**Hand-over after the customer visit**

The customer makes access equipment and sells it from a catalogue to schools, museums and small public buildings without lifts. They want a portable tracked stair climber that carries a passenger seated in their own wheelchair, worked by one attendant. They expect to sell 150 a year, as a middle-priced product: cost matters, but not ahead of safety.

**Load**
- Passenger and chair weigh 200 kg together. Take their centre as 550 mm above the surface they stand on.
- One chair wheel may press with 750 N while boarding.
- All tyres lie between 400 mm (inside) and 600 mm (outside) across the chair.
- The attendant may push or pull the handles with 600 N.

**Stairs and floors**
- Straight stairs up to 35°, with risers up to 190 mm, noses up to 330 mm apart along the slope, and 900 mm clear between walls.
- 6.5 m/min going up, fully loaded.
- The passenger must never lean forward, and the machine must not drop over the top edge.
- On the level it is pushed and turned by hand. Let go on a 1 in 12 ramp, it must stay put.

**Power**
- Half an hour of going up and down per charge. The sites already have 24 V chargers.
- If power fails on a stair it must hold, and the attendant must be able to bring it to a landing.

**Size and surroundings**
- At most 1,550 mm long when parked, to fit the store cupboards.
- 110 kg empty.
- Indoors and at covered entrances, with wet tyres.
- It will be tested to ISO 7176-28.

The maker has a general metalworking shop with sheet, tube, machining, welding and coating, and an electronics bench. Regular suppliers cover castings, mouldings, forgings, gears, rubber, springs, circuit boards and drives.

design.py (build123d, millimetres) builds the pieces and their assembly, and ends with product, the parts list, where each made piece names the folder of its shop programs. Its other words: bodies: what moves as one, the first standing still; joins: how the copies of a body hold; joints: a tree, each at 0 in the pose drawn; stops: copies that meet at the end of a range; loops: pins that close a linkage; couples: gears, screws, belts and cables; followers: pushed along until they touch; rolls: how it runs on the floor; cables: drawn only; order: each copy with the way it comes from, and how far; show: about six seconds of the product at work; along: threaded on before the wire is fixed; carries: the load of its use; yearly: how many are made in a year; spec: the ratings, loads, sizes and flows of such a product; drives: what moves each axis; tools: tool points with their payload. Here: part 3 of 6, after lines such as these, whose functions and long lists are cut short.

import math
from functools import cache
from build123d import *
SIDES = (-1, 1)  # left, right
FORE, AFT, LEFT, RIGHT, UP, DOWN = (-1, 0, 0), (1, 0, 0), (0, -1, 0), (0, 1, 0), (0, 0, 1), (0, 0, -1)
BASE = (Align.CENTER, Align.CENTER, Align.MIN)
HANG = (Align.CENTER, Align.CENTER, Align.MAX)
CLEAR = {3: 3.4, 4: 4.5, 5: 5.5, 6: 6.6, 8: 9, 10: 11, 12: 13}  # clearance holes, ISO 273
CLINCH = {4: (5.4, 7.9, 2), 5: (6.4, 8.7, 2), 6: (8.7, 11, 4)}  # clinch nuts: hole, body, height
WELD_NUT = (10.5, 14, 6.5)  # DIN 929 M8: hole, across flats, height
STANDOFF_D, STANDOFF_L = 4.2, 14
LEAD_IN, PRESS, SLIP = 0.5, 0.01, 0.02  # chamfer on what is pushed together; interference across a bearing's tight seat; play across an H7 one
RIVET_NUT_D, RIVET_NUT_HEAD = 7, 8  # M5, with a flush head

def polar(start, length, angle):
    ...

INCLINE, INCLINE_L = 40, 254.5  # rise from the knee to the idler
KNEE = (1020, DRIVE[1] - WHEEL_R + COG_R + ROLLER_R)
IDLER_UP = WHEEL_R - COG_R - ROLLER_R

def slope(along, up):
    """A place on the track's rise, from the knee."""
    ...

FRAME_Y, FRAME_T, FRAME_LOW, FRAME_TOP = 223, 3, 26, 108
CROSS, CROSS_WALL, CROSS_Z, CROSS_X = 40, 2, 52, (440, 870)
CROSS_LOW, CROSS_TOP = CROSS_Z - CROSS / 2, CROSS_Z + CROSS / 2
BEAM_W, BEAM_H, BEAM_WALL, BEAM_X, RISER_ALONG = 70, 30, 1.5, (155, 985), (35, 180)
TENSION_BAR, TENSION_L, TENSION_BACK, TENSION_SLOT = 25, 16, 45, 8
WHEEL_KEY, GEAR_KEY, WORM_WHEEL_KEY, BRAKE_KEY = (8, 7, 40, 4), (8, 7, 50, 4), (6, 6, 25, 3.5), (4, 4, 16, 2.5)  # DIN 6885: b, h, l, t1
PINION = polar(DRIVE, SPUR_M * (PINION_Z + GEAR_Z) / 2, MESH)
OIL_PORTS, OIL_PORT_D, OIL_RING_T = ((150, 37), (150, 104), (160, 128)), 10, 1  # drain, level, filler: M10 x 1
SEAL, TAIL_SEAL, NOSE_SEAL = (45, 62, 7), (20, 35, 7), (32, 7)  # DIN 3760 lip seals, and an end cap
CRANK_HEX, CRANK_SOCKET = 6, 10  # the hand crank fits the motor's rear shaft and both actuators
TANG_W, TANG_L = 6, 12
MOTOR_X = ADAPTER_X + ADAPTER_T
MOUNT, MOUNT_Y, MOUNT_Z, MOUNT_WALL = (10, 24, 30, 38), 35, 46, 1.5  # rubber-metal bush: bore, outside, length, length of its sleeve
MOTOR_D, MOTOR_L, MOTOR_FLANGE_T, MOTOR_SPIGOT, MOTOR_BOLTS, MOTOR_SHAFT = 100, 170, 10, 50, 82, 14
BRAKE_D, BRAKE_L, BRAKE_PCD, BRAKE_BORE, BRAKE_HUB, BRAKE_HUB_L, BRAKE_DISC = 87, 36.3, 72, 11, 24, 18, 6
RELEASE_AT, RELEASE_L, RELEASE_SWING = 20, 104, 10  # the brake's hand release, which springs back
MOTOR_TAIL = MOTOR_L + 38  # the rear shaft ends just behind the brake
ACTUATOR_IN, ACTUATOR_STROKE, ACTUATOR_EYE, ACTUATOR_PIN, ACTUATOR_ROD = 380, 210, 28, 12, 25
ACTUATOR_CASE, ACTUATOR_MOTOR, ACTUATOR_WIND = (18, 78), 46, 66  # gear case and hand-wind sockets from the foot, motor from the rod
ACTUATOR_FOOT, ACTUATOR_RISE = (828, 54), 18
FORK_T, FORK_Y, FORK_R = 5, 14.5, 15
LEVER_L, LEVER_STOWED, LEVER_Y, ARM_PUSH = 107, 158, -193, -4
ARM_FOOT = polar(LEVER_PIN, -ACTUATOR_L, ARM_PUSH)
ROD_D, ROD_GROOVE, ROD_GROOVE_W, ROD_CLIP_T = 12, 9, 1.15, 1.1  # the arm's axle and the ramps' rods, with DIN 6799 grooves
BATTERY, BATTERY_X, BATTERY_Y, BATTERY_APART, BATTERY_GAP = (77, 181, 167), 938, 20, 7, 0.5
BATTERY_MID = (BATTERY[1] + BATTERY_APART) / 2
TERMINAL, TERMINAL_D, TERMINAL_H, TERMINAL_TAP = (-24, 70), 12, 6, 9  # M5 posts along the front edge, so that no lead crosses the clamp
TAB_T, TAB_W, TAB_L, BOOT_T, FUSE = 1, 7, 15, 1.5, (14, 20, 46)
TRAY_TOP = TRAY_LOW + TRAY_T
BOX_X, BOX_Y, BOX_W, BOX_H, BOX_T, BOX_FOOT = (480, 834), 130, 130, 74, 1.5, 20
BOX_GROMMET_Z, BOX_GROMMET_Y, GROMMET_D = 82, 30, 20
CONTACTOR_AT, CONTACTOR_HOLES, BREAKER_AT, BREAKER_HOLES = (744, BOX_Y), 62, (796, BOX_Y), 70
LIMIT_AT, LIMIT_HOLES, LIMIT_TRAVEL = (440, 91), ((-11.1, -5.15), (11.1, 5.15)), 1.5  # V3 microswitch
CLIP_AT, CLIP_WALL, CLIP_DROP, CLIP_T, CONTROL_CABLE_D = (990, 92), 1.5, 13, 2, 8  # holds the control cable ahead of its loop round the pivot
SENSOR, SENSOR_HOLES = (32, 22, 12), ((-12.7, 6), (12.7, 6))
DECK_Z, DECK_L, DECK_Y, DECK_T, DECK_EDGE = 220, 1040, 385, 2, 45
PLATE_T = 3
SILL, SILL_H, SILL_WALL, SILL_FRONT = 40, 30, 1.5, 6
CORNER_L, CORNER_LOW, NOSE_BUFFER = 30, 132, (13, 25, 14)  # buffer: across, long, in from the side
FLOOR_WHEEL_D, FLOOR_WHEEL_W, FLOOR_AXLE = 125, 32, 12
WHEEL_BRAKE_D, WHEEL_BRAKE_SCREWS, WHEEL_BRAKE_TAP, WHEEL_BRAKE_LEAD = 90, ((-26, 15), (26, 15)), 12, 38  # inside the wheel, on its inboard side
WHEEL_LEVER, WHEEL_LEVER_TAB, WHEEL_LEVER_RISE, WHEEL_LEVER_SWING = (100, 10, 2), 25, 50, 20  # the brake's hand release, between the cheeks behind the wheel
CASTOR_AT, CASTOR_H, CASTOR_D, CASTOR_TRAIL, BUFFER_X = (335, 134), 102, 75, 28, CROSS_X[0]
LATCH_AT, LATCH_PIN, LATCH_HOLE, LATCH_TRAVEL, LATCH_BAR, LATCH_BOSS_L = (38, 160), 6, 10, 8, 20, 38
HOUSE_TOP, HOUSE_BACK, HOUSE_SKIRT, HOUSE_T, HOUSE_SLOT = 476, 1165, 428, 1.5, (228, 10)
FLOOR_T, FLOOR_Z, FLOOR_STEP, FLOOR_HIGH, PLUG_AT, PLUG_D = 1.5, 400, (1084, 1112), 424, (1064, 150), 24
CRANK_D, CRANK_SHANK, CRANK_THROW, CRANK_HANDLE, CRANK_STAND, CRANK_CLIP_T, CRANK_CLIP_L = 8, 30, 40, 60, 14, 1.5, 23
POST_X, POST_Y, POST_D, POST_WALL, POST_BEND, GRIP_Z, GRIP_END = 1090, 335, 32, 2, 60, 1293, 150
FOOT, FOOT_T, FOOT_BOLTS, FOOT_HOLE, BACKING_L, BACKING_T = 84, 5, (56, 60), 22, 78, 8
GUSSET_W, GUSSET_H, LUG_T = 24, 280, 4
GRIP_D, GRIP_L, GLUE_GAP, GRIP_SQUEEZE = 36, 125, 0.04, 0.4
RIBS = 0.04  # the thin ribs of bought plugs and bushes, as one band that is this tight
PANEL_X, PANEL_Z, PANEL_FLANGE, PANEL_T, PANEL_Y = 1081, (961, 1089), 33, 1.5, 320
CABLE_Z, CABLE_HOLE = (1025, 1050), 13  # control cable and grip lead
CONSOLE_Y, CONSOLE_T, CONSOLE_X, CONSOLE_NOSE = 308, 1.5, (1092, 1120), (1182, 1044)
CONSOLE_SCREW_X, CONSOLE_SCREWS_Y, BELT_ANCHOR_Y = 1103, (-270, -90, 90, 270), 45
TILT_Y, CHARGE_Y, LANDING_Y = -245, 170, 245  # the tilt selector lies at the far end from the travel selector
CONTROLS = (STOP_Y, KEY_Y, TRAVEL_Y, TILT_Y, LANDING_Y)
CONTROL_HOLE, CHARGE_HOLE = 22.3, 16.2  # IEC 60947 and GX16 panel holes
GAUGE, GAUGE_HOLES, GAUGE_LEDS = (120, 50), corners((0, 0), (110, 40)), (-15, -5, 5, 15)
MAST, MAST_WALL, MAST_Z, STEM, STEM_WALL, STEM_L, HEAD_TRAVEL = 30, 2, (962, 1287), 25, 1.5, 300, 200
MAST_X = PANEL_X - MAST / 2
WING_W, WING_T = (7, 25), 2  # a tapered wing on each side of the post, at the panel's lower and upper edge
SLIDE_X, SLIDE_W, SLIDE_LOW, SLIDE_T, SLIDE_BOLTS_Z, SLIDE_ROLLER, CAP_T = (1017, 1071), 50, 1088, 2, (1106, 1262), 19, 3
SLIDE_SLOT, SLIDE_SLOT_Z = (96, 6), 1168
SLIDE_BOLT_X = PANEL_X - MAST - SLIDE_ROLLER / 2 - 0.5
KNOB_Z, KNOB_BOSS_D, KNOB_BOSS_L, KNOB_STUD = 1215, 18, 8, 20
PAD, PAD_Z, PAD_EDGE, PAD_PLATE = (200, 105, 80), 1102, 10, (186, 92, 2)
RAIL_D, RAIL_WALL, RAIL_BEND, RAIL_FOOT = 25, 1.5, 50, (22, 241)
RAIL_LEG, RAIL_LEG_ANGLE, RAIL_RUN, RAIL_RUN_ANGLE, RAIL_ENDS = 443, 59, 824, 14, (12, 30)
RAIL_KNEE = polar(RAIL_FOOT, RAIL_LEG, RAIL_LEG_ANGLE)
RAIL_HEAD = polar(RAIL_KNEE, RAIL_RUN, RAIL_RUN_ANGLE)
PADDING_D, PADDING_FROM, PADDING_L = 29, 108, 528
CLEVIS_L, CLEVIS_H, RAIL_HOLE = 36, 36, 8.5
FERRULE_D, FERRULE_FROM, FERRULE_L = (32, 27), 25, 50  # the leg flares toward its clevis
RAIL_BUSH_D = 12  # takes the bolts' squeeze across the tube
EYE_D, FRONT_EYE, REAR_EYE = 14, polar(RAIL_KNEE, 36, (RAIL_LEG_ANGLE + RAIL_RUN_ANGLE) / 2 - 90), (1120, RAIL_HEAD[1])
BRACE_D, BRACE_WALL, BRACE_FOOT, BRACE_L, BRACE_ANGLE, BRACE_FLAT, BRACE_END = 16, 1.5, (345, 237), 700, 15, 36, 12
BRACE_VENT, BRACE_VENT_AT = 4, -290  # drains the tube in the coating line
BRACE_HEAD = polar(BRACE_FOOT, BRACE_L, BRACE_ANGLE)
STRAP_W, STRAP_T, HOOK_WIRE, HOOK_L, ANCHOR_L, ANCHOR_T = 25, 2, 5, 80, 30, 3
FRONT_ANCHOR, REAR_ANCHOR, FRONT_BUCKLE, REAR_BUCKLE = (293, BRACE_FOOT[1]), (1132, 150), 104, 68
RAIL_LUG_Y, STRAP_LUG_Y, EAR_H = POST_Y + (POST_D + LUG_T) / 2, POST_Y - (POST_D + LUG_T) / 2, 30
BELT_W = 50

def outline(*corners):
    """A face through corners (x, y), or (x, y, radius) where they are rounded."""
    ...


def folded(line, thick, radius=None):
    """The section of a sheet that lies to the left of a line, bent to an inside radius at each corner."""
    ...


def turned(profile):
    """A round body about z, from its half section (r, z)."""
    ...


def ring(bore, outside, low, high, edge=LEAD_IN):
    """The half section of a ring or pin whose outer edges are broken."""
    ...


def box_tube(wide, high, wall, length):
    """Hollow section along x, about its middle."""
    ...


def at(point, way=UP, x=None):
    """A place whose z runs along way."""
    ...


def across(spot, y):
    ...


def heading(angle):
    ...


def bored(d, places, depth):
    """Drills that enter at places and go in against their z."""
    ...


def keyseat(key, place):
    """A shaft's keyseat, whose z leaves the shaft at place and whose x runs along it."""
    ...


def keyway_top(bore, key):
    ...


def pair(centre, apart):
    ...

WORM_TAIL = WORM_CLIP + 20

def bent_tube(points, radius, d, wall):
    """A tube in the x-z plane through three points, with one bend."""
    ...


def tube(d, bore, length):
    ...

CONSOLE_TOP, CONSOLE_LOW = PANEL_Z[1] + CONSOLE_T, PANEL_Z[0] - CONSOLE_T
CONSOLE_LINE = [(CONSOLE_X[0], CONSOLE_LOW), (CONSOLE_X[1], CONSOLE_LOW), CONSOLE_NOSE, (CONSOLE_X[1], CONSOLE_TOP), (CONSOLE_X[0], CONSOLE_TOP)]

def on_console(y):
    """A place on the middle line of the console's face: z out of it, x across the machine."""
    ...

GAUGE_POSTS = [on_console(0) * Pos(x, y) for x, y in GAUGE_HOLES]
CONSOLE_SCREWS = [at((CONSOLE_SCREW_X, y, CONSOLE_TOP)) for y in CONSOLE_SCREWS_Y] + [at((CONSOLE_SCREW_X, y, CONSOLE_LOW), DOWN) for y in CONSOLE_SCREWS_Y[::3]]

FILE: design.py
def make_console():
    with BuildPart() as console:
        with BuildSketch(Plane.XZ):
            add(folded(CONSOLE_LINE, CONSOLE_T))
        extrude(amount=CONSOLE_Y, both=True)
        holes = [(CONTROL_HOLE, [on_console(y) for y in CONTROLS]), (CHARGE_HOLE, [on_console(CHARGE_Y)]), (STANDOFF_D, GAUGE_POSTS),
                 (CLEAR[5], [on_console(y) for y in GAUGE_LEDS]), (CLEAR[4], CONSOLE_SCREWS), (CLEAR[8], [at((CONSOLE_SCREW_X, s * BELT_ANCHOR_Y, CONSOLE_LOW), DOWN) for s in SIDES])]
        add([drill for d, places in holes for drill in bored(d, places, CONSOLE_T)], mode=Mode.SUBTRACT)
    return console.part


def make_console_end():
    """Closes the console's end, edge to edge with it."""
    _, low, nose, top, _ = CONSOLE_LINE
    front = PANEL_X + PANEL_FLANGE + 1
    with BuildPart() as end:
        with BuildSketch(Plane.XZ):
            add(outline((front, CONSOLE_LOW), (*low, 2 * CONSOLE_T), (*nose, 2 * CONSOLE_T), (*top, 2 * CONSOLE_T), (front, CONSOLE_TOP)))
        extrude(amount=CONSOLE_T / 2, both=True)
    return end.part


def upright_lug(eye, hole):
    """Lies against the side of an upright, and reaches out to its eye."""
    x, z = eye
    way = math.copysign(1, x - POST_X)
    root, tip = POST_X - way * 10, x + way * EAR_H / 2
    with BuildPart() as lug:
        with BuildSketch(Plane.XZ):
            add(outline((root, z - EAR_H / 2, 3), (tip, z - EAR_H / 2, 14), (tip, z + EAR_H / 2, 14), (root, z + EAR_H / 2, 3)))
            with Locations(eye):
                Circle(hole / 2, mode=Mode.SUBTRACT)
        extrude(amount=LUG_T / 2, both=True)
    return lug.part


def make_rail_lug():
    return upright_lug(RAIL_HEAD, RAIL_HOLE)


def make_strap_lug():
    return upright_lug(REAR_EYE, EYE_D)


# ---------------------------------------------------------------- Headrest
MAST_L = MAST_Z[1] - MAST_Z[0]


def make_headrest_post():
    with BuildPart() as post:
        add(box_tube(MAST, MAST, MAST_WALL, MAST_L))
        add(bored(CLEAR[8], [at((KNOB_Z - sum(MAST_Z) / 2, MAST / 2, 0), RIGHT)], MAST_WALL), mode=Mode.SUBTRACT)
    return post.part


def make_post_wing():
    (low, top), side = PANEL_Z, MAST / 2 - 0.5  # it lies in against the post's round corner
    with BuildPart() as wing:
        with BuildSketch(Plane.XZ):
            add(outline((side, low + 2 * PANEL_T), (side + WING_W[0], low + 2 * PANEL_T, 2), (side + WING_W[1], top - 2 * PANEL_T, 3), (side, top - 2 * PANEL_T)))
        extrude(amount=WING_T / 2, both=True)
    return wing.part


def make_headrest_stem():
    return box_tube(STEM, STEM, STEM_WALL, STEM_L)


def knob_boss_profile():
    return ring(8, KNOB_BOSS_D, 0, KNOB_BOSS_L)  # M8


def make_knob_boss():
    return turned(knob_boss_profile())


def make_headrest_slide():
    half = SLIDE_W / 2
    with BuildPart() as slide:
        with BuildSketch(Plane.XY.offset(SLIDE_LOW)):
            add(folded([(SLIDE_X[1], half), (SLIDE_X[0], half), (SLIDE_X[0], -half), (SLIDE_X[1], -half)], SLIDE_T))
        extrude(amount=MAST_Z[1] - SLIDE_LOW)
        with Locations((MAST_X - KNOB_BOSS_D / 2 - 4, half, KNOB_Z + KNOB_BOSS_D / 2 + 4)):  # room for the knob's boss
            Box(MAST, 4 * SLIDE_T, MAST_L, align=(Align.MIN, Align.CENTER, Align.MAX), mode=Mode.SUBTRACT)
        add(bored(CLEAR[6], [at((SLIDE_BOLT_X, half, z), RIGHT) for z in SLIDE_BOLTS_Z], SLIDE_W), mode=Mode.SUBTRACT)
        with BuildSketch(Plane.XZ):
            with Locations((SLIDE_BOLT_X, SLIDE_SLOT_Z)):
                SlotOverall(*SLIDE_SLOT, rotation=90)
        extrude(amount=half, mode=Mode.SUBTRACT)
    return slide.part


def make_headrest_cap():
    with BuildPart() as cap:
        with BuildSketch():
            with Locations(((SLIDE_X[0] + PANEL_X) / 2, 0)):
                RectangleRounded(PANEL_X - SLIDE_X[0], SLIDE_W, 2 * SLIDE_T)
            with Locations((MAST_X, 0)):
                Circle(2, mode=Mode.SUBTRACT)  # vents the stem
        extrude(amount=CAP_T)
    return cap.part


def slide_roller_profile():
    return ring(6.2, SLIDE_ROLLER, 0, SLIDE_W - 2 * SLIDE_T)


def make_slide_spacer():
    return turned(slide_roller_profile())


def make_pad_plate():
    with BuildPart() as plate:
        with BuildSketch():
            RectangleRounded(*PAD_PLATE[:2], 8)
        extrude(amount=PAD_PLATE[2])
    return plate.part


def make_headrest_pad():
    with BuildPart() as pad:
        with BuildSketch():
            RectangleRounded(*PAD[:2], PAD_EDGE + 4)
        extrude(amount=PAD[2], taper=1.5)
        fillet(pad.edges().group_by(Axis.Z)[-1], PAD_EDGE)
    return pad.part


# ---------------------------------------------------------------- Side rails and braces
RAIL_LINE = [polar(RAIL_FOOT, -RAIL_ENDS[0], RAIL_LEG_ANGLE), RAIL_KNEE, polar(RAIL_HEAD, RAIL_ENDS[1], RAIL_RUN_ANGLE)]


def make_side_rail():
    """Its foot stays open inside the clevis, and drains the tube."""
    with BuildPart() as rail:
        add(bent_tube(RAIL_LINE, RAIL_BEND, RAIL_D, RAIL_WALL))
        add(bored(RAIL_BUSH_D + 0.1, [at(across(spot, RAIL_D / 2), RIGHT) for spot in (RAIL_FOOT, RAIL_HEAD)], RAIL_D), mode=Mode.SUBTRACT)
    return rail.part


def rail_bush_profile():
    return ring(RAIL_HOLE, RAIL_BUSH_D, 0, RAIL_D, 0.3)


def make_rail_bush():
    return turned(rail_bush_profile())


def rail_ferrule_profile():
    bore, (foot, top) = RAIL_D / 2 + 0.15, (d / 2 for d in FERRULE_D)
    return [(bore, 0), (foot - LEAD_IN, 0), (foot, LEAD_IN), (top, FERRULE_L), (bore, FERRULE_L)]


def make_rail_ferrule():
    return turned(rail_ferrule_profile())


def make_rail_sleeve():
    return tube(PADDING_D, RAIL_D + GLUE_GAP, PADDING_L)


def make_rail_eye():
    """Fills the inside of the rail's bend; an idle strap hooks into it."""
    bisector, r = (RAIL_LEG_ANGLE + RAIL_RUN_ANGLE) / 2 - 90, RAIL_D / 2
    inside = polar(RAIL_KNEE, r / math.cos(math.radians((RAIL_LEG_ANGLE - RAIL_RUN_ANGLE) / 2)), bisector)
    with BuildPart() as eye:
        with BuildSketch(Plane.XZ):
            add(outline((*inside, RAIL_BEND - r), polar(inside, -22, RAIL_LEG_ANGLE), (*polar(FRONT_EYE, 24, bisector), 12), polar(inside, 22, RAIL_RUN_ANGLE)))
            with Locations(FRONT_EYE):
                Circle(EYE_D / 2, mode=Mode.SUBTRACT)
        extrude(amount=LUG_T / 2, both=True)
    return eye.part


CLEVIS_Y = RAIL_D / 2 + 0.1 + PLATE_T


def make_rail_clevis():
    with BuildPart() as clevis:
        with BuildSketch(Plane.YZ):
            add(folded([(-CLEVIS_Y, CLEVIS_H), (-CLEVIS_Y, 0), (CLEVIS_Y, 0), (CLEVIS_Y, CLEVIS_H)], PLATE_T))
        extrude(amount=CLEVIS_L / 2, both=True)
        fillet(clevis.edges().filter_by(Axis.Y).group_by(Axis.Z)[-1], 10)
        add(bored(RAIL_HOLE, [at((0, CLEVIS_Y, RAIL_FOOT[1] - DECK_Z), RIGHT)], 2 * CLEVIS_Y), mode=Mode.SUBTRACT)
    return clevis.part


BRACE_FLAT_W = math.pi * (BRACE_D - BRACE_WALL) / 2 + BRACE_WALL


def make_brace():
    """Along x about its middle; both ends are pressed flat and pierced."""
    end = BRACE_L / 2 + BRACE_END
    flat, full = end - BRACE_FLAT, end - BRACE_FLAT - 1.2 * BRACE_D
    with BuildPart() as brace:
        with BuildSketch(Plane.YZ):
            Circle(BRACE_D / 2)
            Circle(BRACE_D / 2 - BRACE_WALL, mode=Mode.SUBTRACT)
        extrude(amount=full, both=True)
        for s in SIDES:
            for skin, mode in ((0, Mode.ADD), (BRACE_WALL, Mode.SUBTRACT)):
                with BuildSketch(Plane.YZ.offset(s * full)) as round_end:
                    SlotOverall(BRACE_D - 2 * skin + 0.002, BRACE_D - 2 * skin, rotation=90)
                with BuildSketch(Plane.YZ.offset(s * flat)) as flat_end:
                    SlotOverall(BRACE_FLAT_W - 2 * skin, max(2 * (BRACE_WALL - skin), 0.05), rotation=90)
                loft(mode=mode)
            with BuildSketch(Plane.YZ.offset(s * flat)):
                SlotOverall(BRACE_FLAT_W, 2 * BRACE_WALL, rotation=90)
            extrude(amount=s * BRACE_FLAT)
        add(bored(BRACE_VENT, [at((BRACE_VENT_AT, 0, -BRACE_D / 2), DOWN)], BRACE_D / 2), mode=Mode.SUBTRACT)
        add(bored(RAIL_HOLE, [at((s * BRACE_L / 2, BRACE_WALL, 0), RIGHT) for s in SIDES], 2 * BRACE_WALL), mode=Mode.SUBTRACT)
    return brace.part


def make_deck_lug():
    front, back, top = FRONT_ANCHOR[0] - 18, BRACE_FOOT[0] + 16, BRACE_FOOT[1] + 12
    with BuildPart() as lug:
        with BuildSketch(Plane.XZ):
            add(outline((front, DECK_Z), (back, DECK_Z), (back, top, 10), (front, top, 10)))
            with Locations(FRONT_ANCHOR, BRACE_FOOT):
                Circle(RAIL_HOLE / 2, mode=Mode.SUBTRACT)
        extrude(amount=LUG_T / 2, both=True)
    return lug.part


def make_housing_lug():
    x, z = BRACE_HEAD
    with BuildPart() as lug:
        with BuildSketch(Plane.XZ):
            add(outline((DECK_L, z - 13), (DECK_L, z + 13), (x - 14, z + 13, 11), (x - 14, z - 13, 11)))
            with Locations(BRACE_HEAD):
                Circle(RAIL_HOLE / 2, mode=Mode.SUBTRACT)
        extrude(amount=LUG_T / 2, both=True)
    return lug.part


# ---------------------------------------------------------------- Standard parts
def hexagon(across_flats, low, high):
    with BuildPart() as prism:
        with BuildSketch(Plane.XY.offset(low)):
            RegularPolygon(across_flats / 2, 6, major_radius=False)
        extrude(amount=high - low)
    return prism.part


def shank(d, length):
    return [(0, -length), (d / 2 - 0.12 * min(d, 5), -length), (d / 2, 0.12 * min(d, 5) - length)]


def socket_screw(profile, key, top, deep):
    with BuildPart() as screw:
        add(turned(profile))
        add(hexagon(key, top - deep, top), mode=Mode.SUBTRACT)
    return screw.part


@cache
def cap_screw(d, length):  # ISO 4762
    head, key = {3: (5.5, 2.5), 4: (7, 3), 6: (10, 5), 8: (13, 6)}[d]
    return socket_screw([*shank(d, length), (d / 2, 0), (head / 2, 0), (head / 2, 0.9 * d), (0.45 * head, d), (0, d)], key, d, 0.55 * d)


@cache
def button_screw(d, length):  # ISO 7380
    head, high, key = {3: (5.7, 1.65, 2), 4: (7.6, 2.2, 2.5), 5: (9.5, 2.75, 3), 6: (10.5, 3.3, 4), 8: (14, 4.4, 5)}[d]
    return socket_screw([*shank(d, length), (d / 2, 0), (head / 2, 0), (head / 2, 0.15 * high), (0.45 * head, 0.4 * high), (0.62 * key, high), (0, high)], key, high, 0.6 * high)


@cache
def countersunk_screw(d, length):  # ISO 10642
    return socket_screw([*shank(d, length), (d / 2, -0.62 * d), (1.12 * d, 0), (0, 0)], 0.6 * d, 0, 0.44 * d)


@cache
def set_screw(d, length):  # ISO 4026
    return socket_screw([*shank(d, length), (d / 2, 0), (0, 0)], d / 2, 0, 0.55 * d)


SPANNER = {3: 5.5, 5: 8, 6: 10, 8: 13, 10: 16, 12: 18}


@cache
def hex_bolt(d, length):  # ISO 4017
    with BuildPart() as bolt:
        add(turned([*shank(d, length), (d / 2, 0), (0, 0)]))
        add(hexagon(SPANNER[d], 0, {10: 6.4, 12: 7.5}[d]))
    return bolt.part


@cache
def nut(d, locking=True):  # ISO 10511 with its nylon ring, or ISO 4032
    high = {3: 2.4, 5: 4.7, 6: 5.2, 8: 6.8, 10: 8.4, 12: 10.8}[d]
    with BuildPart() as piece:
        add(hexagon(SPANNER[d], 0, high))
        if locking:
            with Locations((0, 0, high)):
                Cone(0.47 * SPANNER[d], 0.4 * SPANNER[d], max(0.3 * d, 1.5), align=BASE)
        Cylinder(d / 2, 4 * d, mode=Mode.SUBTRACT)
    return piece.part


@cache
def clinch_nut(d):
    hole, body, high = CLINCH[d]
    return turned([(d / 2, -0.9), (hole / 2, -0.9), (hole / 2, 0), (body / 2, 0), (body / 2, high), (d / 2, high)])


def make_weld_nut():
    hole, flats, high = WELD_NUT
    with BuildPart() as piece:
        add(hexagon(flats, 0, high))
        Cylinder(hole / 2 - 0.05, 0.9, align=HANG)
        Cylinder(4, 4 * high, mode=Mode.SUBTRACT)
    return piece.part


RIVET_NUT_L = 9


def make_rivet_nut():
    r, head = RIVET_NUT_D / 2, RIVET_NUT_HEAD / 2
    return turned([(3, 0), (head, 0), (r, r - head), (r, 0.4 - RIVET_NUT_L), (r - 0.4, -RIVET_NUT_L), (2.5, -RIVET_NUT_L), (2.5, -3), (3, -3)])


def make_beam_plug():
    with BuildPart() as plug:
        with BuildSketch(Plane.YZ):
            RectangleRounded(BEAM_W, BEAM_H, 2 * BEAM_WALL)
        extrude(amount=3)
        for inset, mode in ((BEAM_WALL - RIBS, Mode.ADD), (BEAM_WALL + 1.5, Mode.SUBTRACT)):
            with BuildSketch(Plane.YZ):
                RectangleRounded(BEAM_W - 2 * inset, BEAM_H - 2 * inset, BEAM_WALL + RIBS)
            extrude(amount=-12, mode=mode)
    return plug.part


def make_cable_bush():
    r, long = FOOT_HOLE / 2 + RIBS, BACKING_T + HOUSE_T + FOOT_T
    return turned([(r - 2, 2, 1), (r + 3, 2), (r + 3, 0), (r, 0), (r, -BACKING_T), (r - 0.5, -BACKING_T), (r - 0.5, -long), (r - 2, -long)])

@cache
def inner_ring(size):
    bore, outside, wide = size
    return tube(bore + 0.32 * (outside - bore), bore, wide)


@cache
def outer_ring(size):
    bore, outside, wide = size
    return turned(ring(bore + 0.32 * (outside - bore) + 0.4, outside, 0, wide, 0.3))


def raceway(size, gap):
    """The half section of the face between a bearing's rings, which the balls lock together."""
    bore, outside, wide = size
    r = bore / 2 + 0.16 * (outside - bore) + gap
    return [(r, 0), (r, wide / 4 - gap), (r + 2, wide / 4 - gap), (r + 2, 3 * wide / 4 + gap), (r, 3 * wide / 4 + gap), (r, wide)]


@cache
def inner_race(size):
    return turned([(size[0] / 2, 0), *raceway(size, 0), (size[0] / 2, size[2])])


@cache
def outer_race(size):
    return turned([*ring(0, size[1], 0, size[2], 0.3)[1:-1], *raceway(size, 0.05)[::-1]])


@cache
def circlip(groove, thick, lug, wide):  # DIN 471, sprung into its groove; the gap is at -y
    inner = groove / 2
    with BuildPart() as piece:
        with BuildSketch():
            with Locations((0, 0.2 * wide)):
                Circle(inner + 0.8 * wide)
            with Locations(*[(s * 0.95 * lug, -0.6 * inner) for s in SIDES]):
                Rectangle(lug, inner + lug, align=(Align.CENTER, Align.MAX))
            Circle(inner + lug, mode=Mode.INTERSECT)
            Circle(inner, mode=Mode.SUBTRACT)
            Rectangle(0.9 * lug, inner + 2 * lug, align=(Align.CENTER, Align.MAX), mode=Mode.SUBTRACT)
            with Locations(*[(s * 0.95 * lug, -math.sqrt((inner + lug / 2) ** 2 - (0.95 * lug) ** 2)) for s in SIDES]):
                Circle(lug / 4, mode=Mode.SUBTRACT)  # for the pliers
        extrude(amount=thick)
    return piece.part


@cache
def parallel_key(size):  # DIN 6885 A; z = 0 is the shaft's surface
    wide, high, long, deep = size
    with BuildPart() as key:
        with BuildSketch(Plane.XY.offset(-deep)):
            SlotOverall(long, wide)
        extrude(amount=high)
    return key.part


@cache
def rod_clip(outside=18.5, gap=7.6):  # DIN 6799
    with BuildPart() as piece:
        add(tube(outside, ROD_GROOVE, ROD_CLIP_T))
        Box(gap, outside, 3 * ROD_CLIP_T, align=(Align.CENTER, Align.MAX, Align.CENTER), mode=Mode.SUBTRACT)
    return piece.part


def shaft_seal(size):  # DIN 3760; its open side, which faces the oil, is up
    bore, outside, wide = size
    return turned([(bore / 2, 0), (outside / 2, 0), (outside / 2, wide), (outside / 2 - 2, wide), (outside / 2 - 2, 2), (bore / 2 + 2, 2), (bore / 2 + 2, wide - 1), (bore / 2, wide - 1)])


def make_nose_seal():  # its open side, which faces the oil, is up
    r, wide = NOSE_SEAL[0] / 2, NOSE_SEAL[1]
    return turned([(0, 0), (r, 0), (r, wide), (r - 2, wide), (r - 2, 2), (0, 2)])


def make_oil_plug():  # DIN 908
    return socket_screw([*shank(OIL_PORT_D, 8), (OIL_PORT_D / 2, 0), (7, 0), (7, 3), (0, 3)], 5, 3, 5)


def make_breather():
    with BuildPart() as plug:
        add(turned([*shank(OIL_PORT_D, 8), (OIL_PORT_D / 2, 8), (6, 8), (6, 13, 2), (0, 13)]))
        add(hexagon(14, 0, 6))
    return plug.part


def make_drive_mount():
    bore, outside, length, sleeve = MOUNT
    half = [(outside / 2 + RIBS, length / 2), (bore / 2 + 3, length / 2), (bore / 2 + 3, sleeve / 2), (bore / 2 + 0.1, sleeve / 2)]
    return turned(half + [(r, -z) for r, z in half[::-1]])


def flanged_bush(size):
    bore, outside, length, flange, thick = size
    return turned([(bore / 2, thick - length), (outside / 2 - 0.6, thick - length), (outside / 2, thick - length + 1.2), (outside / 2, 0), (flange / 2, 0), (flange / 2, thick), (bore / 2, thick)])


CLEVIS_GRIP = 2 * (FORK_Y + FORK_T) + 0.5


def make_clevis_pin():
    r = ACTUATOR_PIN / 2
    return turned([(0, 4), (9, 4), (10, 3), (10, 0), (r, 0), (r, -CLEVIS_GRIP), (4.5, -CLEVIS_GRIP), (4.5, -CLEVIS_GRIP - 1.15), (r, -CLEVIS_GRIP - 1.15), (r, -CLEVIS_GRIP - 4), (r - 1, -CLEVIS_GRIP - 5), (0, -CLEVIS_GRIP - 5)])


@cache
def hole_plug(hole, panel):
    return turned([(0, 1.8), (hole / 2 + 1.5, 1.5), (hole / 2 + 2.5, 0.6), (hole / 2 + 2.5, 0), (hole / 2, 0), (hole / 2, -panel), (hole / 2 + 0.4, -panel - 0.4), (hole / 2 - 0.6, -9), (hole / 2 - 1.5, -9), (hole / 2 - 1.5, 0), (0, 0)])


def make_tube_plug():
    r = RAIL_D / 2
    ribs = r - RAIL_WALL + RIBS
    return turned([(0, 4), (r - 3, 4), (r, 1), (r, 0), (ribs, 0), (ribs, -12), (r - 3, -13), (r - 3, 0), (0, 0)])


def make_grommet():
    r = GROMMET_D / 2
    return turned([(7.5, 2), (12.5, 2, 1), (12.5, 0), (r, 0), (r, -BOX_T), (11.3, -BOX_T), (r, -BOX_T - 2), (7.5, -BOX_T - 2)])


def make_upright_grommet():
    r = CABLE_HOLE / 2 + RIBS
    return turned([(5.5, 1.5), (7.4, 1.5), (7.4, 0), (r, 0), (r, -4), (5.5, -4)])


def p_clip(cable):
    """Its screw is at the origin, its loop at +y."""
    r = cable / 2 + CLIP_WALL
    with BuildPart() as piece:
        with BuildSketch(Plane.YZ):
            with Locations((-6, 0)):
                Rectangle(CLIP_DROP + 6, CLIP_T, align=Align.MIN)
            with Locations((CLIP_DROP, r)):
                Circle(r)
                Circle(cable / 2 + 0.1, mode=Mode.SUBTRACT)
        extrude(amount=6, both=True)
        Cylinder(CLEAR[5] / 2, CLIP_T, align=BASE, mode=Mode.SUBTRACT)
    return piece.part


@cache
def star_knob(stud):  # DIN 6336, 40 across, M8
    with BuildPart() as knob:
        Cylinder(7, 13, align=BASE)
        with BuildSketch(Plane.XY.offset(13)):
            Circle(20)
            with PolarLocations(22, 7):
                Circle(6, mode=Mode.SUBTRACT)
        extrude(amount=13)
        if stud:
            add(turned([*shank(8, stud), (4, 0), (0, 0)]))
        else:
            Cylinder(4, 14, align=BASE, mode=Mode.SUBTRACT)
    return knob.part


def make_latch_body():
    with BuildPart() as body:
        Cylinder(6, LATCH_BAR, align=HANG)
        add(hexagon(14, 0, 7))
        Cylinder(LATCH_PIN / 2 + 0.05, 3 * LATCH_BAR, mode=Mode.SUBTRACT)
    return body.part


def make_latch_pin():
    r, tip = LATCH_PIN / 2, -LATCH_BAR - LATCH_TRAVEL
    return turned([(0, tip), (r - 0.6, tip), (r, tip + 0.6), (r, 7), (6.5, 7), (6.5, 20), (12.5, 25, 2), (12.5, 31, 3), (0, 31)])


BUFFER = CASTOR_H - CROSS_TOP


def make_buffer():
    return turned([(0, 24), (5, 24), (5, 0), (CROSS / 2, 0), (CROSS / 2, -BUFFER, 2), (0, -BUFFER)])


def make_corner_buffer():
    r, long = NOSE_BUFFER[0] / 2, NOSE_BUFFER[1]
    return turned([*shank(3, 5), (1.5, 0), (r, 0), (r - 1, long, 2), (0, long)])


def make_castor_head():
    return turned([(0, 22), (5, 22), (5, 0), (24, 0), (25, -6), (6, -6), (6, -15.2), (9, -15.2), (9, -17), (0, -17)])


CASTOR_AXLE = (CASTOR_TRAIL, CASTOR_D / 2 - CASTOR_H)


def make_castor_fork():
    with BuildPart() as fork:
        with BuildSketch(Plane.XZ):
            add(outline((-24, -12), (26, -12), (CASTOR_AXLE[0] + 14, CASTOR_AXLE[1] - 12, 10), (CASTOR_AXLE[0] - 12, CASTOR_AXLE[1] - 12, 10), (-24, -22)))
        extrude(amount=19.5, both=True)
        with Locations((0, 0, -15)):
            Box(200, 33, 200, align=HANG, mode=Mode.SUBTRACT)
        with Locations((0, 0, -6)):
            Cylinder(25, 6, align=HANG)
        Cylinder(6.1, 40, mode=Mode.SUBTRACT)
        with Locations(at(across(CASTOR_AXLE, 0), RIGHT)):
            Cylinder(4, 44)
    return fork.part


def make_castor_wheel():
    r = CASTOR_D / 2
    return turned([(4.1, -16.3), (9, -16.3), (9, -8), (28, -8), (28, -15), (r, -15, 5), (r, 15, 5), (28, 15), (28, 8), (9, 8), (9, 16.3), (4.1, 16.3)])


FLOOR_RIM, FLOOR_HUB = 52, 16


def make_floor_wheel():
    """Its z points outboard; the inboard side is hollow, and holds the brake."""
    half, hub, r = FLOOR_WHEEL_W / 2, SILL / 2 - 0.5, FLOOR_AXLE / 2
    return turned([(FLOOR_RIM, half), (FLOOR_RIM - 5, half), (FLOOR_RIM - 9, 4), (20, 4), (FLOOR_HUB, hub), (r, hub),
                   (r, -hub), (FLOOR_HUB, -hub), (FLOOR_HUB, 0), (FLOOR_RIM - 6, 0), (FLOOR_RIM - 5, -half), (FLOOR_RIM, -half)])


def make_wheel_brake():
    """The wheel's fixed part, with coil and springs; its x points up."""
    with BuildPart() as brake:
        add(turned(ring(2 * FLOOR_HUB + 1, WHEEL_BRAKE_D, -SILL / 2, -0.5)))
        add(bored(5, [at((up, along, -SILL / 2), DOWN) for along, up in WHEEL_BRAKE_SCREWS], WHEEL_BRAKE_TAP), mode=Mode.SUBTRACT)
    return brake.part


def make_wheel_brake_lever():
    """Turns the release cam inside the brake. It passes between wheel and inner cheek, and its tab points outboard."""
    (length, wide, thick), low = WHEEL_LEVER, 1 - SILL / 2
    with BuildPart() as lever:
        with BuildSketch(Plane.XZ):
            add(folded([(0, low), (length, low), (length, low + WHEEL_LEVER_TAB)], thick))
        extrude(amount=wide / 2, both=True)
        Cylinder(WHEEL_BRAKE_D / 2, SILL, mode=Mode.SUBTRACT)
    return lever.part


def make_floor_tyre():
    half, r = FLOOR_WHEEL_W / 2, FLOOR_WHEEL_D / 2
    return turned([(FLOOR_RIM, -half), (r, -half, 6), (r, half, 6), (FLOOR_RIM, half)])


# ---------------------------------------------------------------- Bought drives and electrics
BRAKE_SCREWS = list(PolarLocations(BRAKE_PCD / 2, 3, 60))
TANG_END = PINION[0] + WORM_TAIL - TANG_L + 5 - MOTOR_X  # from the motor's face


def make_motor_stator():
    with BuildPart() as stator:
        with BuildSketch():
            RectangleRounded(MOTOR_D, MOTOR_D, 9)
            with GridLocations(MOTOR_BOLTS, MOTOR_BOLTS, 2, 2):
                Circle(CLEAR[6] / 2, mode=Mode.SUBTRACT)
        extrude(amount=MOTOR_FLANGE_T)
        r = MOTOR_D / 2
        add(turned([(0, -2.5), (MOTOR_SPIGOT / 2, -2.5), (MOTOR_SPIGOT / 2, 0), (r - 2, 0), (r - 2, MOTOR_L - 32), (r, MOTOR_L - 30), (r, MOTOR_L - 2), (r - 2, MOTOR_L), (0, MOTOR_L)]))
        Cylinder(MOTOR_SHAFT / 2 + 0.1, 3 * MOTOR_L, mode=Mode.SUBTRACT)
        with Locations((0, 0, 18)):
            Cylinder(33.5, MOTOR_L - 50, align=BASE, mode=Mode.SUBTRACT)
        add(bored(4, [Pos(Z=MOTOR_L) * p for p in BRAKE_SCREWS], 12), mode=Mode.SUBTRACT)
    return stator.part


BRAKE_KEY_PLACE = at((BRAKE_BORE / 2, 0, MOTOR_L + 10), AFT)


def make_motor_rotor():
    r, neck = MOTOR_SHAFT / 2, TANG_END + TANG_L - 4
    with BuildPart() as rotor:
        add(turned([(0, neck), (r, neck), (r, 18.5), (33, 18.5), (33, MOTOR_L - 32.5), (r, MOTOR_L - 32.5), (r, MOTOR_L), (BRAKE_BORE / 2, MOTOR_L), (BRAKE_BORE / 2, MOTOR_TAIL), (0, MOTOR_TAIL)]))
        with Locations((0, 0, TANG_END)):
            Box(TANG_W, 12.5, TANG_L, align=BASE)
        add(keyseat(BRAKE_KEY, BRAKE_KEY_PLACE), mode=Mode.SUBTRACT)
        add(hexagon(CRANK_HEX + 0.1, MOTOR_TAIL - CRANK_SOCKET, MOTOR_TAIL), mode=Mode.SUBTRACT)  # winds the tracks by hand
    return rotor.part


def make_brake_body():
    with BuildPart() as body:
        add(turned([(BRAKE_HUB / 2 + 0.5, BRAKE_DISC), (BRAKE_D / 2, BRAKE_DISC), (BRAKE_D / 2, BRAKE_L - 1), (BRAKE_D / 2 - 1, BRAKE_L), (BRAKE_HUB / 2 + 0.5, BRAKE_L)]))
        with Locations(*BRAKE_SCREWS):
            Cylinder(4, BRAKE_DISC, align=BASE)
            Cylinder(2.15, BRAKE_L, align=BASE, mode=Mode.SUBTRACT)
    return body.part


def make_brake_lever():
    """The hand release: a yoke that rocks on two pins in the brake's body, about x."""
    r = BRAKE_D / 2
    with BuildPart() as lever:
        with BuildSketch():
            Circle(r + 5.5)
            Circle(r + 2.5, mode=Mode.SUBTRACT)
            with Locations((0, -6)):
                Rectangle(3 * r, 2 * r, align=(Align.CENTER, Align.MAX), mode=Mode.SUBTRACT)
        extrude(amount=6, both=True)
        with Locations(*[at((s * r, 0, 0), (s, 0, 0)) for s in SIDES]):
            Cylinder(3, 4, align=BASE)
        add(at((0, 0, 0), RIGHT) * turned([(0, r + 4), (3, r + 4), (3, RELEASE_L - 22), (7, RELEASE_L - 20), (7, RELEASE_L, 3), (0, RELEASE_L)]))
    return lever.part


def make_hand_crank():
    """Lies in the y-z plane, its shank along +y with the hexagon at the end."""
    with BuildPart() as crank:
        with BuildLine(Plane.YZ) as path:
            FilletPolyline((CRANK_SHANK, 0), (0, 0), (0, -CRANK_THROW), (-CRANK_HANDLE, -CRANK_THROW), radius=CRANK_D)
        with BuildSketch(Plane((0, CRANK_SHANK, 0), z_dir=LEFT)):
            Circle(CRANK_D / 2)
        sweep(path=path.line)
        add(at((0, CRANK_SHANK, 0), RIGHT) * hexagon(CRANK_HEX, 0, CRANK_SOCKET + 2))
    return crank.part


def make_crank_clip():
    """Two spring jaws on a foot with a lug for its screw; they hold the crank along x, between its bends."""
    r, pocket = CRANK_D / 2, SPANNER[5] / 2 + 0.1
    with BuildPart() as piece:
        with BuildSketch(Plane.YZ.offset(CRANK_CLIP_L)):
            side = [(pocket + 2, 0), (r + 1, CRANK_STAND + 3), (r + 2, CRANK_STAND + 6), (r + 1, CRANK_STAND + 6), (r - 0.5, CRANK_STAND + 3), (r - 0.5, CRANK_STAND - 3), (pocket, CRANK_STAND - 5), (pocket, CRANK_CLIP_T)]
            add(outline(*side, *[(-y, z) for y, z in side[::-1]]))
            with Locations((0, CRANK_STAND)):
                Circle(r, mode=Mode.SUBTRACT)
        extrude(amount=CRANK_THROW / 2 - CRANK_D, both=True)
        with BuildSketch():
            with Locations((CRANK_CLIP_L / 2, 0)):
                SlotCenterToCenter(CRANK_CLIP_L, 2 * (pocket + 1))
            Circle(CLEAR[5] / 2, mode=Mode.SUBTRACT)
        extrude(amount=CRANK_CLIP_T)
    return piece.part


def make_brake_disc():
    with BuildPart() as disc:
        add(turned([(BRAKE_BORE / 2, 0), (31, 0), (31, BRAKE_DISC), (BRAKE_HUB / 2, BRAKE_DISC), (BRAKE_HUB / 2, BRAKE_HUB_L), (BRAKE_BORE / 2, BRAKE_HUB_L)]))
        Box(keyway_top(BRAKE_BORE, BRAKE_KEY), BRAKE_KEY[0], 3 * BRAKE_HUB_L, align=(Align.MIN, Align.CENTER, Align.CENTER), mode=Mode.SUBTRACT)
    return disc.part


def actuator_eye(z, way):
    with BuildPart() as eye:
        with Locations(at((0, 0, z), RIGHT)):
            Cylinder(ACTUATOR_EYE / 2, ACTUATOR_EYE)
        with Locations((0, 0, z + way * 10)):
            Box(18, ACTUATOR_EYE, 20)
        with Locations(at((0, 0, z), RIGHT)):
            Cylinder(ACTUATOR_PIN / 2 + 0.1, ACTUATOR_EYE, mode=Mode.SUBTRACT)
    return eye.part


def make_actuator_housing():
    """Gear case, screw tube and motor; the rod runs along z, the motor lies at +x. A cross shaft ends in a socket for the hand crank on each side."""
    low, high = ACTUATOR_CASE
    with BuildPart() as housing:
        with BuildSketch(Plane.XY.offset(low)):
            with Locations((ACTUATOR_MOTOR / 2, 0)):
                SlotCenterToCenter(ACTUATOR_MOTOR, 52)
        extrude(amount=high - low)
        fillet(housing.edges().group_by(Axis.Z)[0] + housing.edges().group_by(Axis.Z)[-1], 2.5)
        add(actuator_eye(0, 1))
        with Locations((ACTUATOR_MOTOR, 0, high)):
            Cylinder(22, 92, align=BASE)
        r, top = ACTUATOR_ROD / 2 + 0.1, ACTUATOR_IN - 32
        add(turned([(r, high), (19, high), (19, top - 14), (20.5, top - 14), (20.5, top), (r, top)]))
        add([at((ACTUATOR_MOTOR / 2, s * 26, ACTUATOR_WIND), (0, s, 0)) * hexagon(CRANK_HEX + 0.1, -CRANK_SOCKET, 0) for s in SIDES], mode=Mode.SUBTRACT)
    return housing.part


def make_actuator_rod():
    with BuildPart() as rod:
        with Locations((0, 0, ACTUATOR_CASE[1])):
            Cylinder(ACTUATOR_ROD / 2, ACTUATOR_IN - ACTUATOR_CASE[1] - 16, align=BASE)
        add(actuator_eye(ACTUATOR_IN, -1))
    return rod.part


TERMINALS, TERMINAL_TOP = pair((TERMINAL[0], 0), 2 * TERMINAL[1]), BATTERY[2] + TERMINAL_H


def make_battery():
    with BuildPart() as battery:
        Box(*BATTERY, align=BASE)
        fillet(battery.edges() - battery.edges().group_by(Axis.Z)[0], 3)
        with Locations(*[(*spot, TERMINAL_TOP) for spot in TERMINALS]):
            Cylinder(TERMINAL_D / 2, TERMINAL_H, align=HANG)
            Cylinder(2.5, TERMINAL_TAP, align=HANG, mode=Mode.SUBTRACT)
    return battery.part


def terminal_tab():
    """Lies on a battery's post at the origin, and leads along +x."""
    with BuildPart() as tab:
        with BuildSketch():
            Circle(5)
            Rectangle(TAB_L, TAB_W - 1, align=(Align.MIN, Align.CENTER))
            Circle(CLEAR[5] / 2, mode=Mode.SUBTRACT)
        extrude(amount=TAB_T)
    return tab.part


def make_ring_terminal():
    with BuildPart() as terminal:
        add(terminal_tab())
        with Locations(at((TAB_L, 0, TAB_T / 2), FORE)):
            Cylinder(TAB_W / 2, 8, align=BASE)
    return terminal.part


def make_terminal_fuse():
    """Its case hangs down the battery's front, and the lead leaves it below."""
    with BuildPart() as fuse:
        with Locations((TAB_L, 0, 5)):
            Box(*FUSE, align=(Align.MIN, Align.CENTER, Align.MAX))
        fillet(fuse.edges(), 2)
        add(terminal_tab())
    return fuse.part


def make_terminal_boot():
    """Grips the post, and covers screw and tab up to the lead's insulation."""
    with BuildPart() as boot:
        for wall, mode in ((BOOT_T, Mode.ADD), (0, Mode.SUBTRACT)):
            with BuildSketch(Plane.XY.offset(-TERMINAL_H)):
                Circle(TERMINAL_D / 2 - RIBS + wall)
                Rectangle(TAB_L, TAB_W + 0.4 + 2 * wall, align=(Align.MIN, Align.CENTER))
            extrude(amount=TERMINAL_H + TAB_T + TAB_W / 2 + wall, mode=mode)
    return boot.part


def make_height_sensor():
    """Its window faces -y."""
    with BuildPart() as sensor:
        with BuildSketch():
            RectangleRounded(*SENSOR[:2], 1.5)
            with Locations(*SENSOR_HOLES):
                Circle(1.6, mode=Mode.SUBTRACT)
        extrude(amount=SENSOR[2])
        with Locations((0, -SENSOR[1] / 2, SENSOR[2] / 2)):
            Box(22, 1, 8, mode=Mode.SUBTRACT)
    return sensor.part


def flanged_unit(size, holes, posts):
    """A moulded case on a foot with two screw holes, and its two terminal studs."""
    with BuildPart() as unit:
        with BuildSketch():
            RectangleRounded(size[0] - 8, holes + 12, 4)
            with GridLocations(0, holes, 1, 2):
                Circle(CLEAR[4] / 2, mode=Mode.SUBTRACT)
        extrude(amount=2)
        Box(*size, align=BASE)
        with Locations((0, 0, size[2])), GridLocations(0, posts, 1, 2):
            Cylinder(3, 9, align=BASE)
    return unit.part


def make_contactor():
    return flanged_unit((40, 46, 46), CONTACTOR_HOLES, 24)


def make_circuit_breaker():
    return flanged_unit((26, 54, 22), BREAKER_HOLES, 30)


LIMIT = (27.8, 15.9, 10.3)
LIMIT_PLUNGER = Pos(-8, LIMIT[1] / 2, LIMIT[2] / 2)


def make_limit_switch():
    with BuildPart() as switch:
        Box(*LIMIT, align=BASE)
        with Locations(*LIMIT_HOLES):
            Cylinder(1.55, LIMIT[2], align=BASE, mode=Mode.SUBTRACT)
        with Locations(LIMIT_PLUNGER):
            Box(3.2, 8, 4.2, mode=Mode.SUBTRACT)
        with Locations((LIMIT[0] / 2 + 4, 0, LIMIT[2] / 2)), GridLocations(0, 6, 1, 2):
            Box(8, 0.5, 4.8)
    return switch.part


def make_limit_plunger():
    with BuildPart() as plunger:
        with Locations(LIMIT_PLUNGER * Pos(Y=-3)):
            Box(3, CASTOR_H - LIMIT_AT[1] - LIMIT[1] / 2 + 3, 4, align=(Align.CENTER, Align.MIN, Align.CENTER))
    return plunger.part


CONTROL_RIM = 8


def make_control_body():
    """Bezel, threaded neck and contact block of a 22 mm control."""
    with BuildPart() as body:
        add(turned([(0, CONTROL_RIM), (14, CONTROL_RIM), (15, CONTROL_RIM - 1), (15, 0), (11, 0), (11, -16), (0, -16)]))
        with Locations((0, 0, -16)):
            Box(12, 18, 28, align=HANG)
    return body.part


@cache
def panel_nut(thread):
    with BuildPart() as piece:
        add(hexagon(thread + 4, 0, 4))
        Hole(thread / 2)
    return piece.part


def make_stop_head():
    return turned([(0, CONTROL_RIM), (10, CONTROL_RIM), (10, 22), (20, 24), (20, 35, 4), (0, 39)])


def control_handle(long, thick, high):
    with BuildPart() as handle:
        with Locations((0, 0, CONTROL_RIM)):
            Cylinder(10, 3, align=BASE)
        with BuildSketch(Plane.YZ):
            add(outline((-long / 2, CONTROL_RIM + 2), (long / 2, CONTROL_RIM + 2), (long / 2, high, 6), (-long / 2, high, 6)))
        extrude(amount=thick / 2, both=True)
    return handle.part


def make_key():
    return control_handle(19, 2.5, 38)


def make_switch_lever():
    return control_handle(26, 7, 24)


def make_charge_socket():
    return turned([(0, 2), (6.6, 2), (6.6, 4), (9.5, 4), (9.5, 0), (8, 0), (8, -16), (0, -16)])


def make_grip_switch():
    r = POST_D / 2 - POST_WALL + GRIP_SQUEEZE
    return turned([(0, 2), (r + 3, 2), (r + 4, 1), (r + 4, 0), (r, 0), (r, -13), (9, -14), (9, -28), (0, -28)])


def make_grip_button():
    return turned([(0, 2), (8.5, 2), (8.5, 6, 2), (0, 6)])


def make_control_socket():
    r = PLUG_D / 2
    return turned([(0, 0), (r - 3, 0), (r - 3, 16), (r, 16), (r, 3), (r + 4, 3), (r + 4, 0), (r, 0), (r, -14), (0, -14)])


def make_control_plug():
    r = PLUG_D / 2
    return turned([(0, 0.2), (r - 3.1, 0.2), (r - 3.1, 16), (r + 3, 16), (r + 3, 28), (r - 1, 28), (r - 1, 46), (6, 56), (0, 56)])


# ---------------------------------------------------------------- Restraints, bought as sewn units
def ribbon(points, wide, side=AFT):
    """Webbing through points; its width lies as near to side as its run allows."""
    points, sections = [Vector(*p) for p in points], []
    for k, point in enumerate(points):
        run = ((point - points[k - 1]).normalized() if k else Vector()) + ((points[k + 1] - point).normalized() if k + 1 < len(points) else Vector())
        flat = Vector(side) - run.normalized() * Vector(side).dot(run.normalized())
        sections.append(Plane(point, x_dir=flat, z_dir=run) * Wire.make_rect(wide, STRAP_T))
    return Solid.make_loft(sections, ruled=True)


HOOK_R, HOOK_DROP = 7.5, EYE_D / 2 - HOOK_WIRE / 2 - 0.3
HOOK_BAR = -HOOK_L - HOOK_DROP


def make_strap_hook():
    """Hangs in an eye at the origin; the webbing goes round the bar of its triangle."""
    neck, half, r = HOOK_BAR + 30, STRAP_W / 2 + 2 * HOOK_WIRE, HOOK_WIRE / 2
    crown = -HOOK_DROP - HOOK_R
    with BuildPart() as hook:
        with BuildLine(Plane.YZ) as path:
            Line((HOOK_R, crown - 16), (HOOK_R, crown))
            ThreePointArc((HOOK_R, crown), (0, crown + HOOK_R), (-HOOK_R, crown))
            FilletPolyline((-HOOK_R, crown), (-HOOK_R, crown - 22), (0, crown - 34), (0, neck - 1), radius=8)
        with BuildSketch(Plane((0, HOOK_R, crown - 16))):
            Circle(r)
        sweep(path=path.line)
        with BuildSketch(Plane.XZ):
            add(outline((0, neck + 8, 6), (-half - 2, HOOK_BAR - r, 6), (half + 2, HOOK_BAR - r, 6)))
            add(outline((0, neck - 1, 2), (-half + 7, HOOK_BAR + r, 2), (half - 7, HOOK_BAR + r, 2)), mode=Mode.SUBTRACT)
        extrude(amount=r + 0.2, both=True)
    return hook.part


BUCKLE_L, WEBBING_TOP = 30, HOOK_BAR - HOOK_WIRE / 2


def make_strap_buckle():
    with BuildPart() as buckle:
        with BuildSketch(Plane.XZ):
            RectangleRounded(STRAP_W + 7, BUCKLE_L, 3)
        extrude(amount=6, both=True)
        Box(STRAP_W, STRAP_T - 0.3, BUCKLE_L, mode=Mode.SUBTRACT)
        with Locations(*[(0, s * 6, 0) for s in SIDES]):  # the cam lies in from the frame
            Box(STRAP_W - 2, 3, BUCKLE_L - 12, mode=Mode.SUBTRACT)
    return buckle.part


def make_strap_anchor():
    """Bolts at the origin; the webbing is sewn on at +x."""
    with BuildPart() as anchor:
        with BuildSketch():
            add(outline((-12, -11, 10), (ANCHOR_L, -15, 2), (ANCHOR_L, 15, 2), (-12, 11, 10)))
            Circle(RAIL_HOLE / 2, mode=Mode.SUBTRACT)
        extrude(amount=ANCHOR_T / 2, both=True)
    return anchor.part


def webbing(buckle, run, tail):
    """From the hook through the buckle to the anchor; the loose tail leaves below the buckle."""
    below = WEBBING_TOP - buckle - BUCKLE_L / 2
    with BuildPart() as strap:
        add(ribbon([(0, 0, WEBBING_TOP), (0, 0, below - 10), (0, 0, below - 20), *run], STRAP_W))
        add(ribbon([(0.5, -0.7, below - 4), *tail], STRAP_W))
        with BuildSketch(Plane.YZ):  # sewn loop round the hook's bar
            with Locations((0, HOOK_BAR)):
                RectangleRounded(HOOK_WIRE + 0.4 + 2 * STRAP_T, HOOK_WIRE + 2 * STRAP_T, STRAP_T)
                Rectangle(HOOK_WIRE + 0.4, HOOK_WIRE, mode=Mode.SUBTRACT)
        extrude(amount=STRAP_W / 2, both=True)
    return strap.part


def front_webbing(tail):
    x, z = FRONT_ANCHOR[0] - FRONT_EYE[0], FRONT_ANCHOR[1] + ANCHOR_L - FRONT_EYE[1]
    return webbing(FRONT_BUCKLE, [(2, 0, z + 50), (x, 0, z + 8), (x, 0, z)], tail)


def make_left_front_webbing():
    return front_webbing([(12, -7, -240), (40, -17, -320), (58, -22, -370), (62, -22, -412)])


def make_right_front_webbing():
    return front_webbing([(12, -7, -240), (36, -12, -300), (46, -14, -345)])


def make_right_rear_webbing():
    x, y, z = REAR_ANCHOR[0] - REAR_EYE[0], REAR_ANCHOR[1] + ANCHOR_L - STRAP_LUG_Y, HOUSE_TOP + ANCHOR_T / 2 - REAR_EYE[1]
    return webbing(REAR_BUCKLE, [(0, -8, -245), (x / 2, -50, -290), (x, y + 30, z + 4), (x, y + 10, z), (x, y, z)], [(6, 6, -200), (16, 9, -230), (12, 8, -270)])


def make_left_rear_webbing():
    return mirror(make_right_rear_webbing(), Plane.XZ)


BELT_Z = CONSOLE_LOW - ANCHOR_T / 2
BELT_START = [(CONSOLE_SCREW_X, BELT_ANCHOR_Y + ANCHOR_L + d, BELT_Z) for d in (0, 6)]
BELT_ENDS = [(1070, -278, 846), (1062, 262, 812)]
HANK_TOP, HANK_HANG, HANK_L, HANK_LAYERS = (1140, -252, 938), -130, 100, 9


def make_left_belt():
    """1.2 m of webbing, on which the buckle slides to adjust; the spare length is wound into a flat hank under an elastic keeper."""
    start = [(x, -y, z) for x, y, z in BELT_START]
    x, y, z = BELT_ENDS[0]
    hank, thick = Plane(HANK_TOP, x_dir=heading(HANK_HANG), z_dir=heading(HANK_HANG + 90)), HANK_LAYERS * STRAP_T
    spot = lambda along: hank.from_local_coords((along, thick / 2))
    with BuildPart() as belt:
        with BuildSketch(hank):
            SlotOverall(HANK_L, thick, align=Align.MIN)
        extrude(amount=BELT_W / 2 + 0.5, both=True)
        with Locations(Location(hank) * Pos(HANK_L / 2, thick / 2)):
            Box(14, thick + 2, BELT_W + 3)
        add(ribbon([*start, (1122, -140, 952), (1146, -232, 950), spot(-8), spot(8)], BELT_W))
        add(ribbon([spot(HANK_L - 8), spot(HANK_L + 2), (x, y, z + 6), (x, y, z)], BELT_W))
    return belt.part


def make_right_belt():
    x, y, z = BELT_ENDS[1]
    return ribbon([*BELT_START, (1090, 100, 945), (1070, 200, 865), (x, y - 4, z + 12), (x, y, z + 4), (x, y, z)], BELT_W)


def make_belt_buckle():
    with BuildPart() as buckle:
        Box(BELT_W + 4, 20, 46, align=HANG)
        fillet(buckle.edges(), 5)
    return buckle.part


def make_belt_tongue():
    with BuildPart() as tongue:
        with BuildSketch(Plane.XZ):
            add(outline((-28, 0, 2), (-28, -22, 4), (-12, -26), (-12, -56, 5), (12, -56, 5), (12, -26), (28, -22, 4), (28, 0, 2)))
            with Locations((0, -43)):
                Rectangle(11, 11, mode=Mode.SUBTRACT)
        extrude(amount=ANCHOR_T / 2, both=True)
    return tongue.part


# ---------------------------------------------------------------- Places
def both(place):
    """The left and the right copy's place; place takes the side, -1 or 1."""
    return [place(s) for s in SIDES]


def outward(spot, y, x=None):
    """Two places on an axle, whose z points away from the middle of the machine."""
    return both(lambda s: at(across(spot, s * y), (0, s, 0), x))


def inward(spot, y):
    return both(lambda s: at(across(spot, s * y), (0, -s, 0)))


def beside(y, x=0, z=0):
    return both(lambda s: Pos(x, s * y, z))


def copies(piece, places):
    return [place * piece for place in places]


def battery_post(side, outer):
    """The top of the outer (1) or the inner (-1) post of the left or the right battery."""
    return Vector(BATTERY_X + TERMINAL[0], BATTERY_Y + side * (BATTERY_MID + outer * TERMINAL[1]), TRAY_TOP + TERMINAL_TOP)


CROSSWISE, UPRIGHT, OVER = Rot(Z=90), Rot(Y=-90), Rot(X=180)
ACTUATOR = at(across(ACTUATOR_FOOT, 0), heading(180 - ACTUATOR_RISE), heading(90 - ACTUATOR_RISE))
ARM_ACTUATOR = at(across(ARM_FOOT, LEVER_Y), heading(ARM_PUSH), heading(ARM_PUSH - 90))

if __name__ == "__main__":
    end_for_end = lambda s: Rot(Z=90 - 90 * s)
    level = lambda y, up: both(lambda s: Pos(sum(BEAM_X) / 2, s * y, KNEE[1] + up) * end_for_end(s))
    rising = lambda y, up: both(lambda s: Pos(across(slope(sum(RISER_ALONG) / 2, up), s * y)) * Rot(Y=-INCLINE) * end_for_end(s))
    tension = lambda along: both(lambda s: at(across(slope(INCLINE_L - along, IDLER_UP), s * (FRAME_Y - TENSION_BAR / 2)), heading(INCLINE + 180), RIGHT))
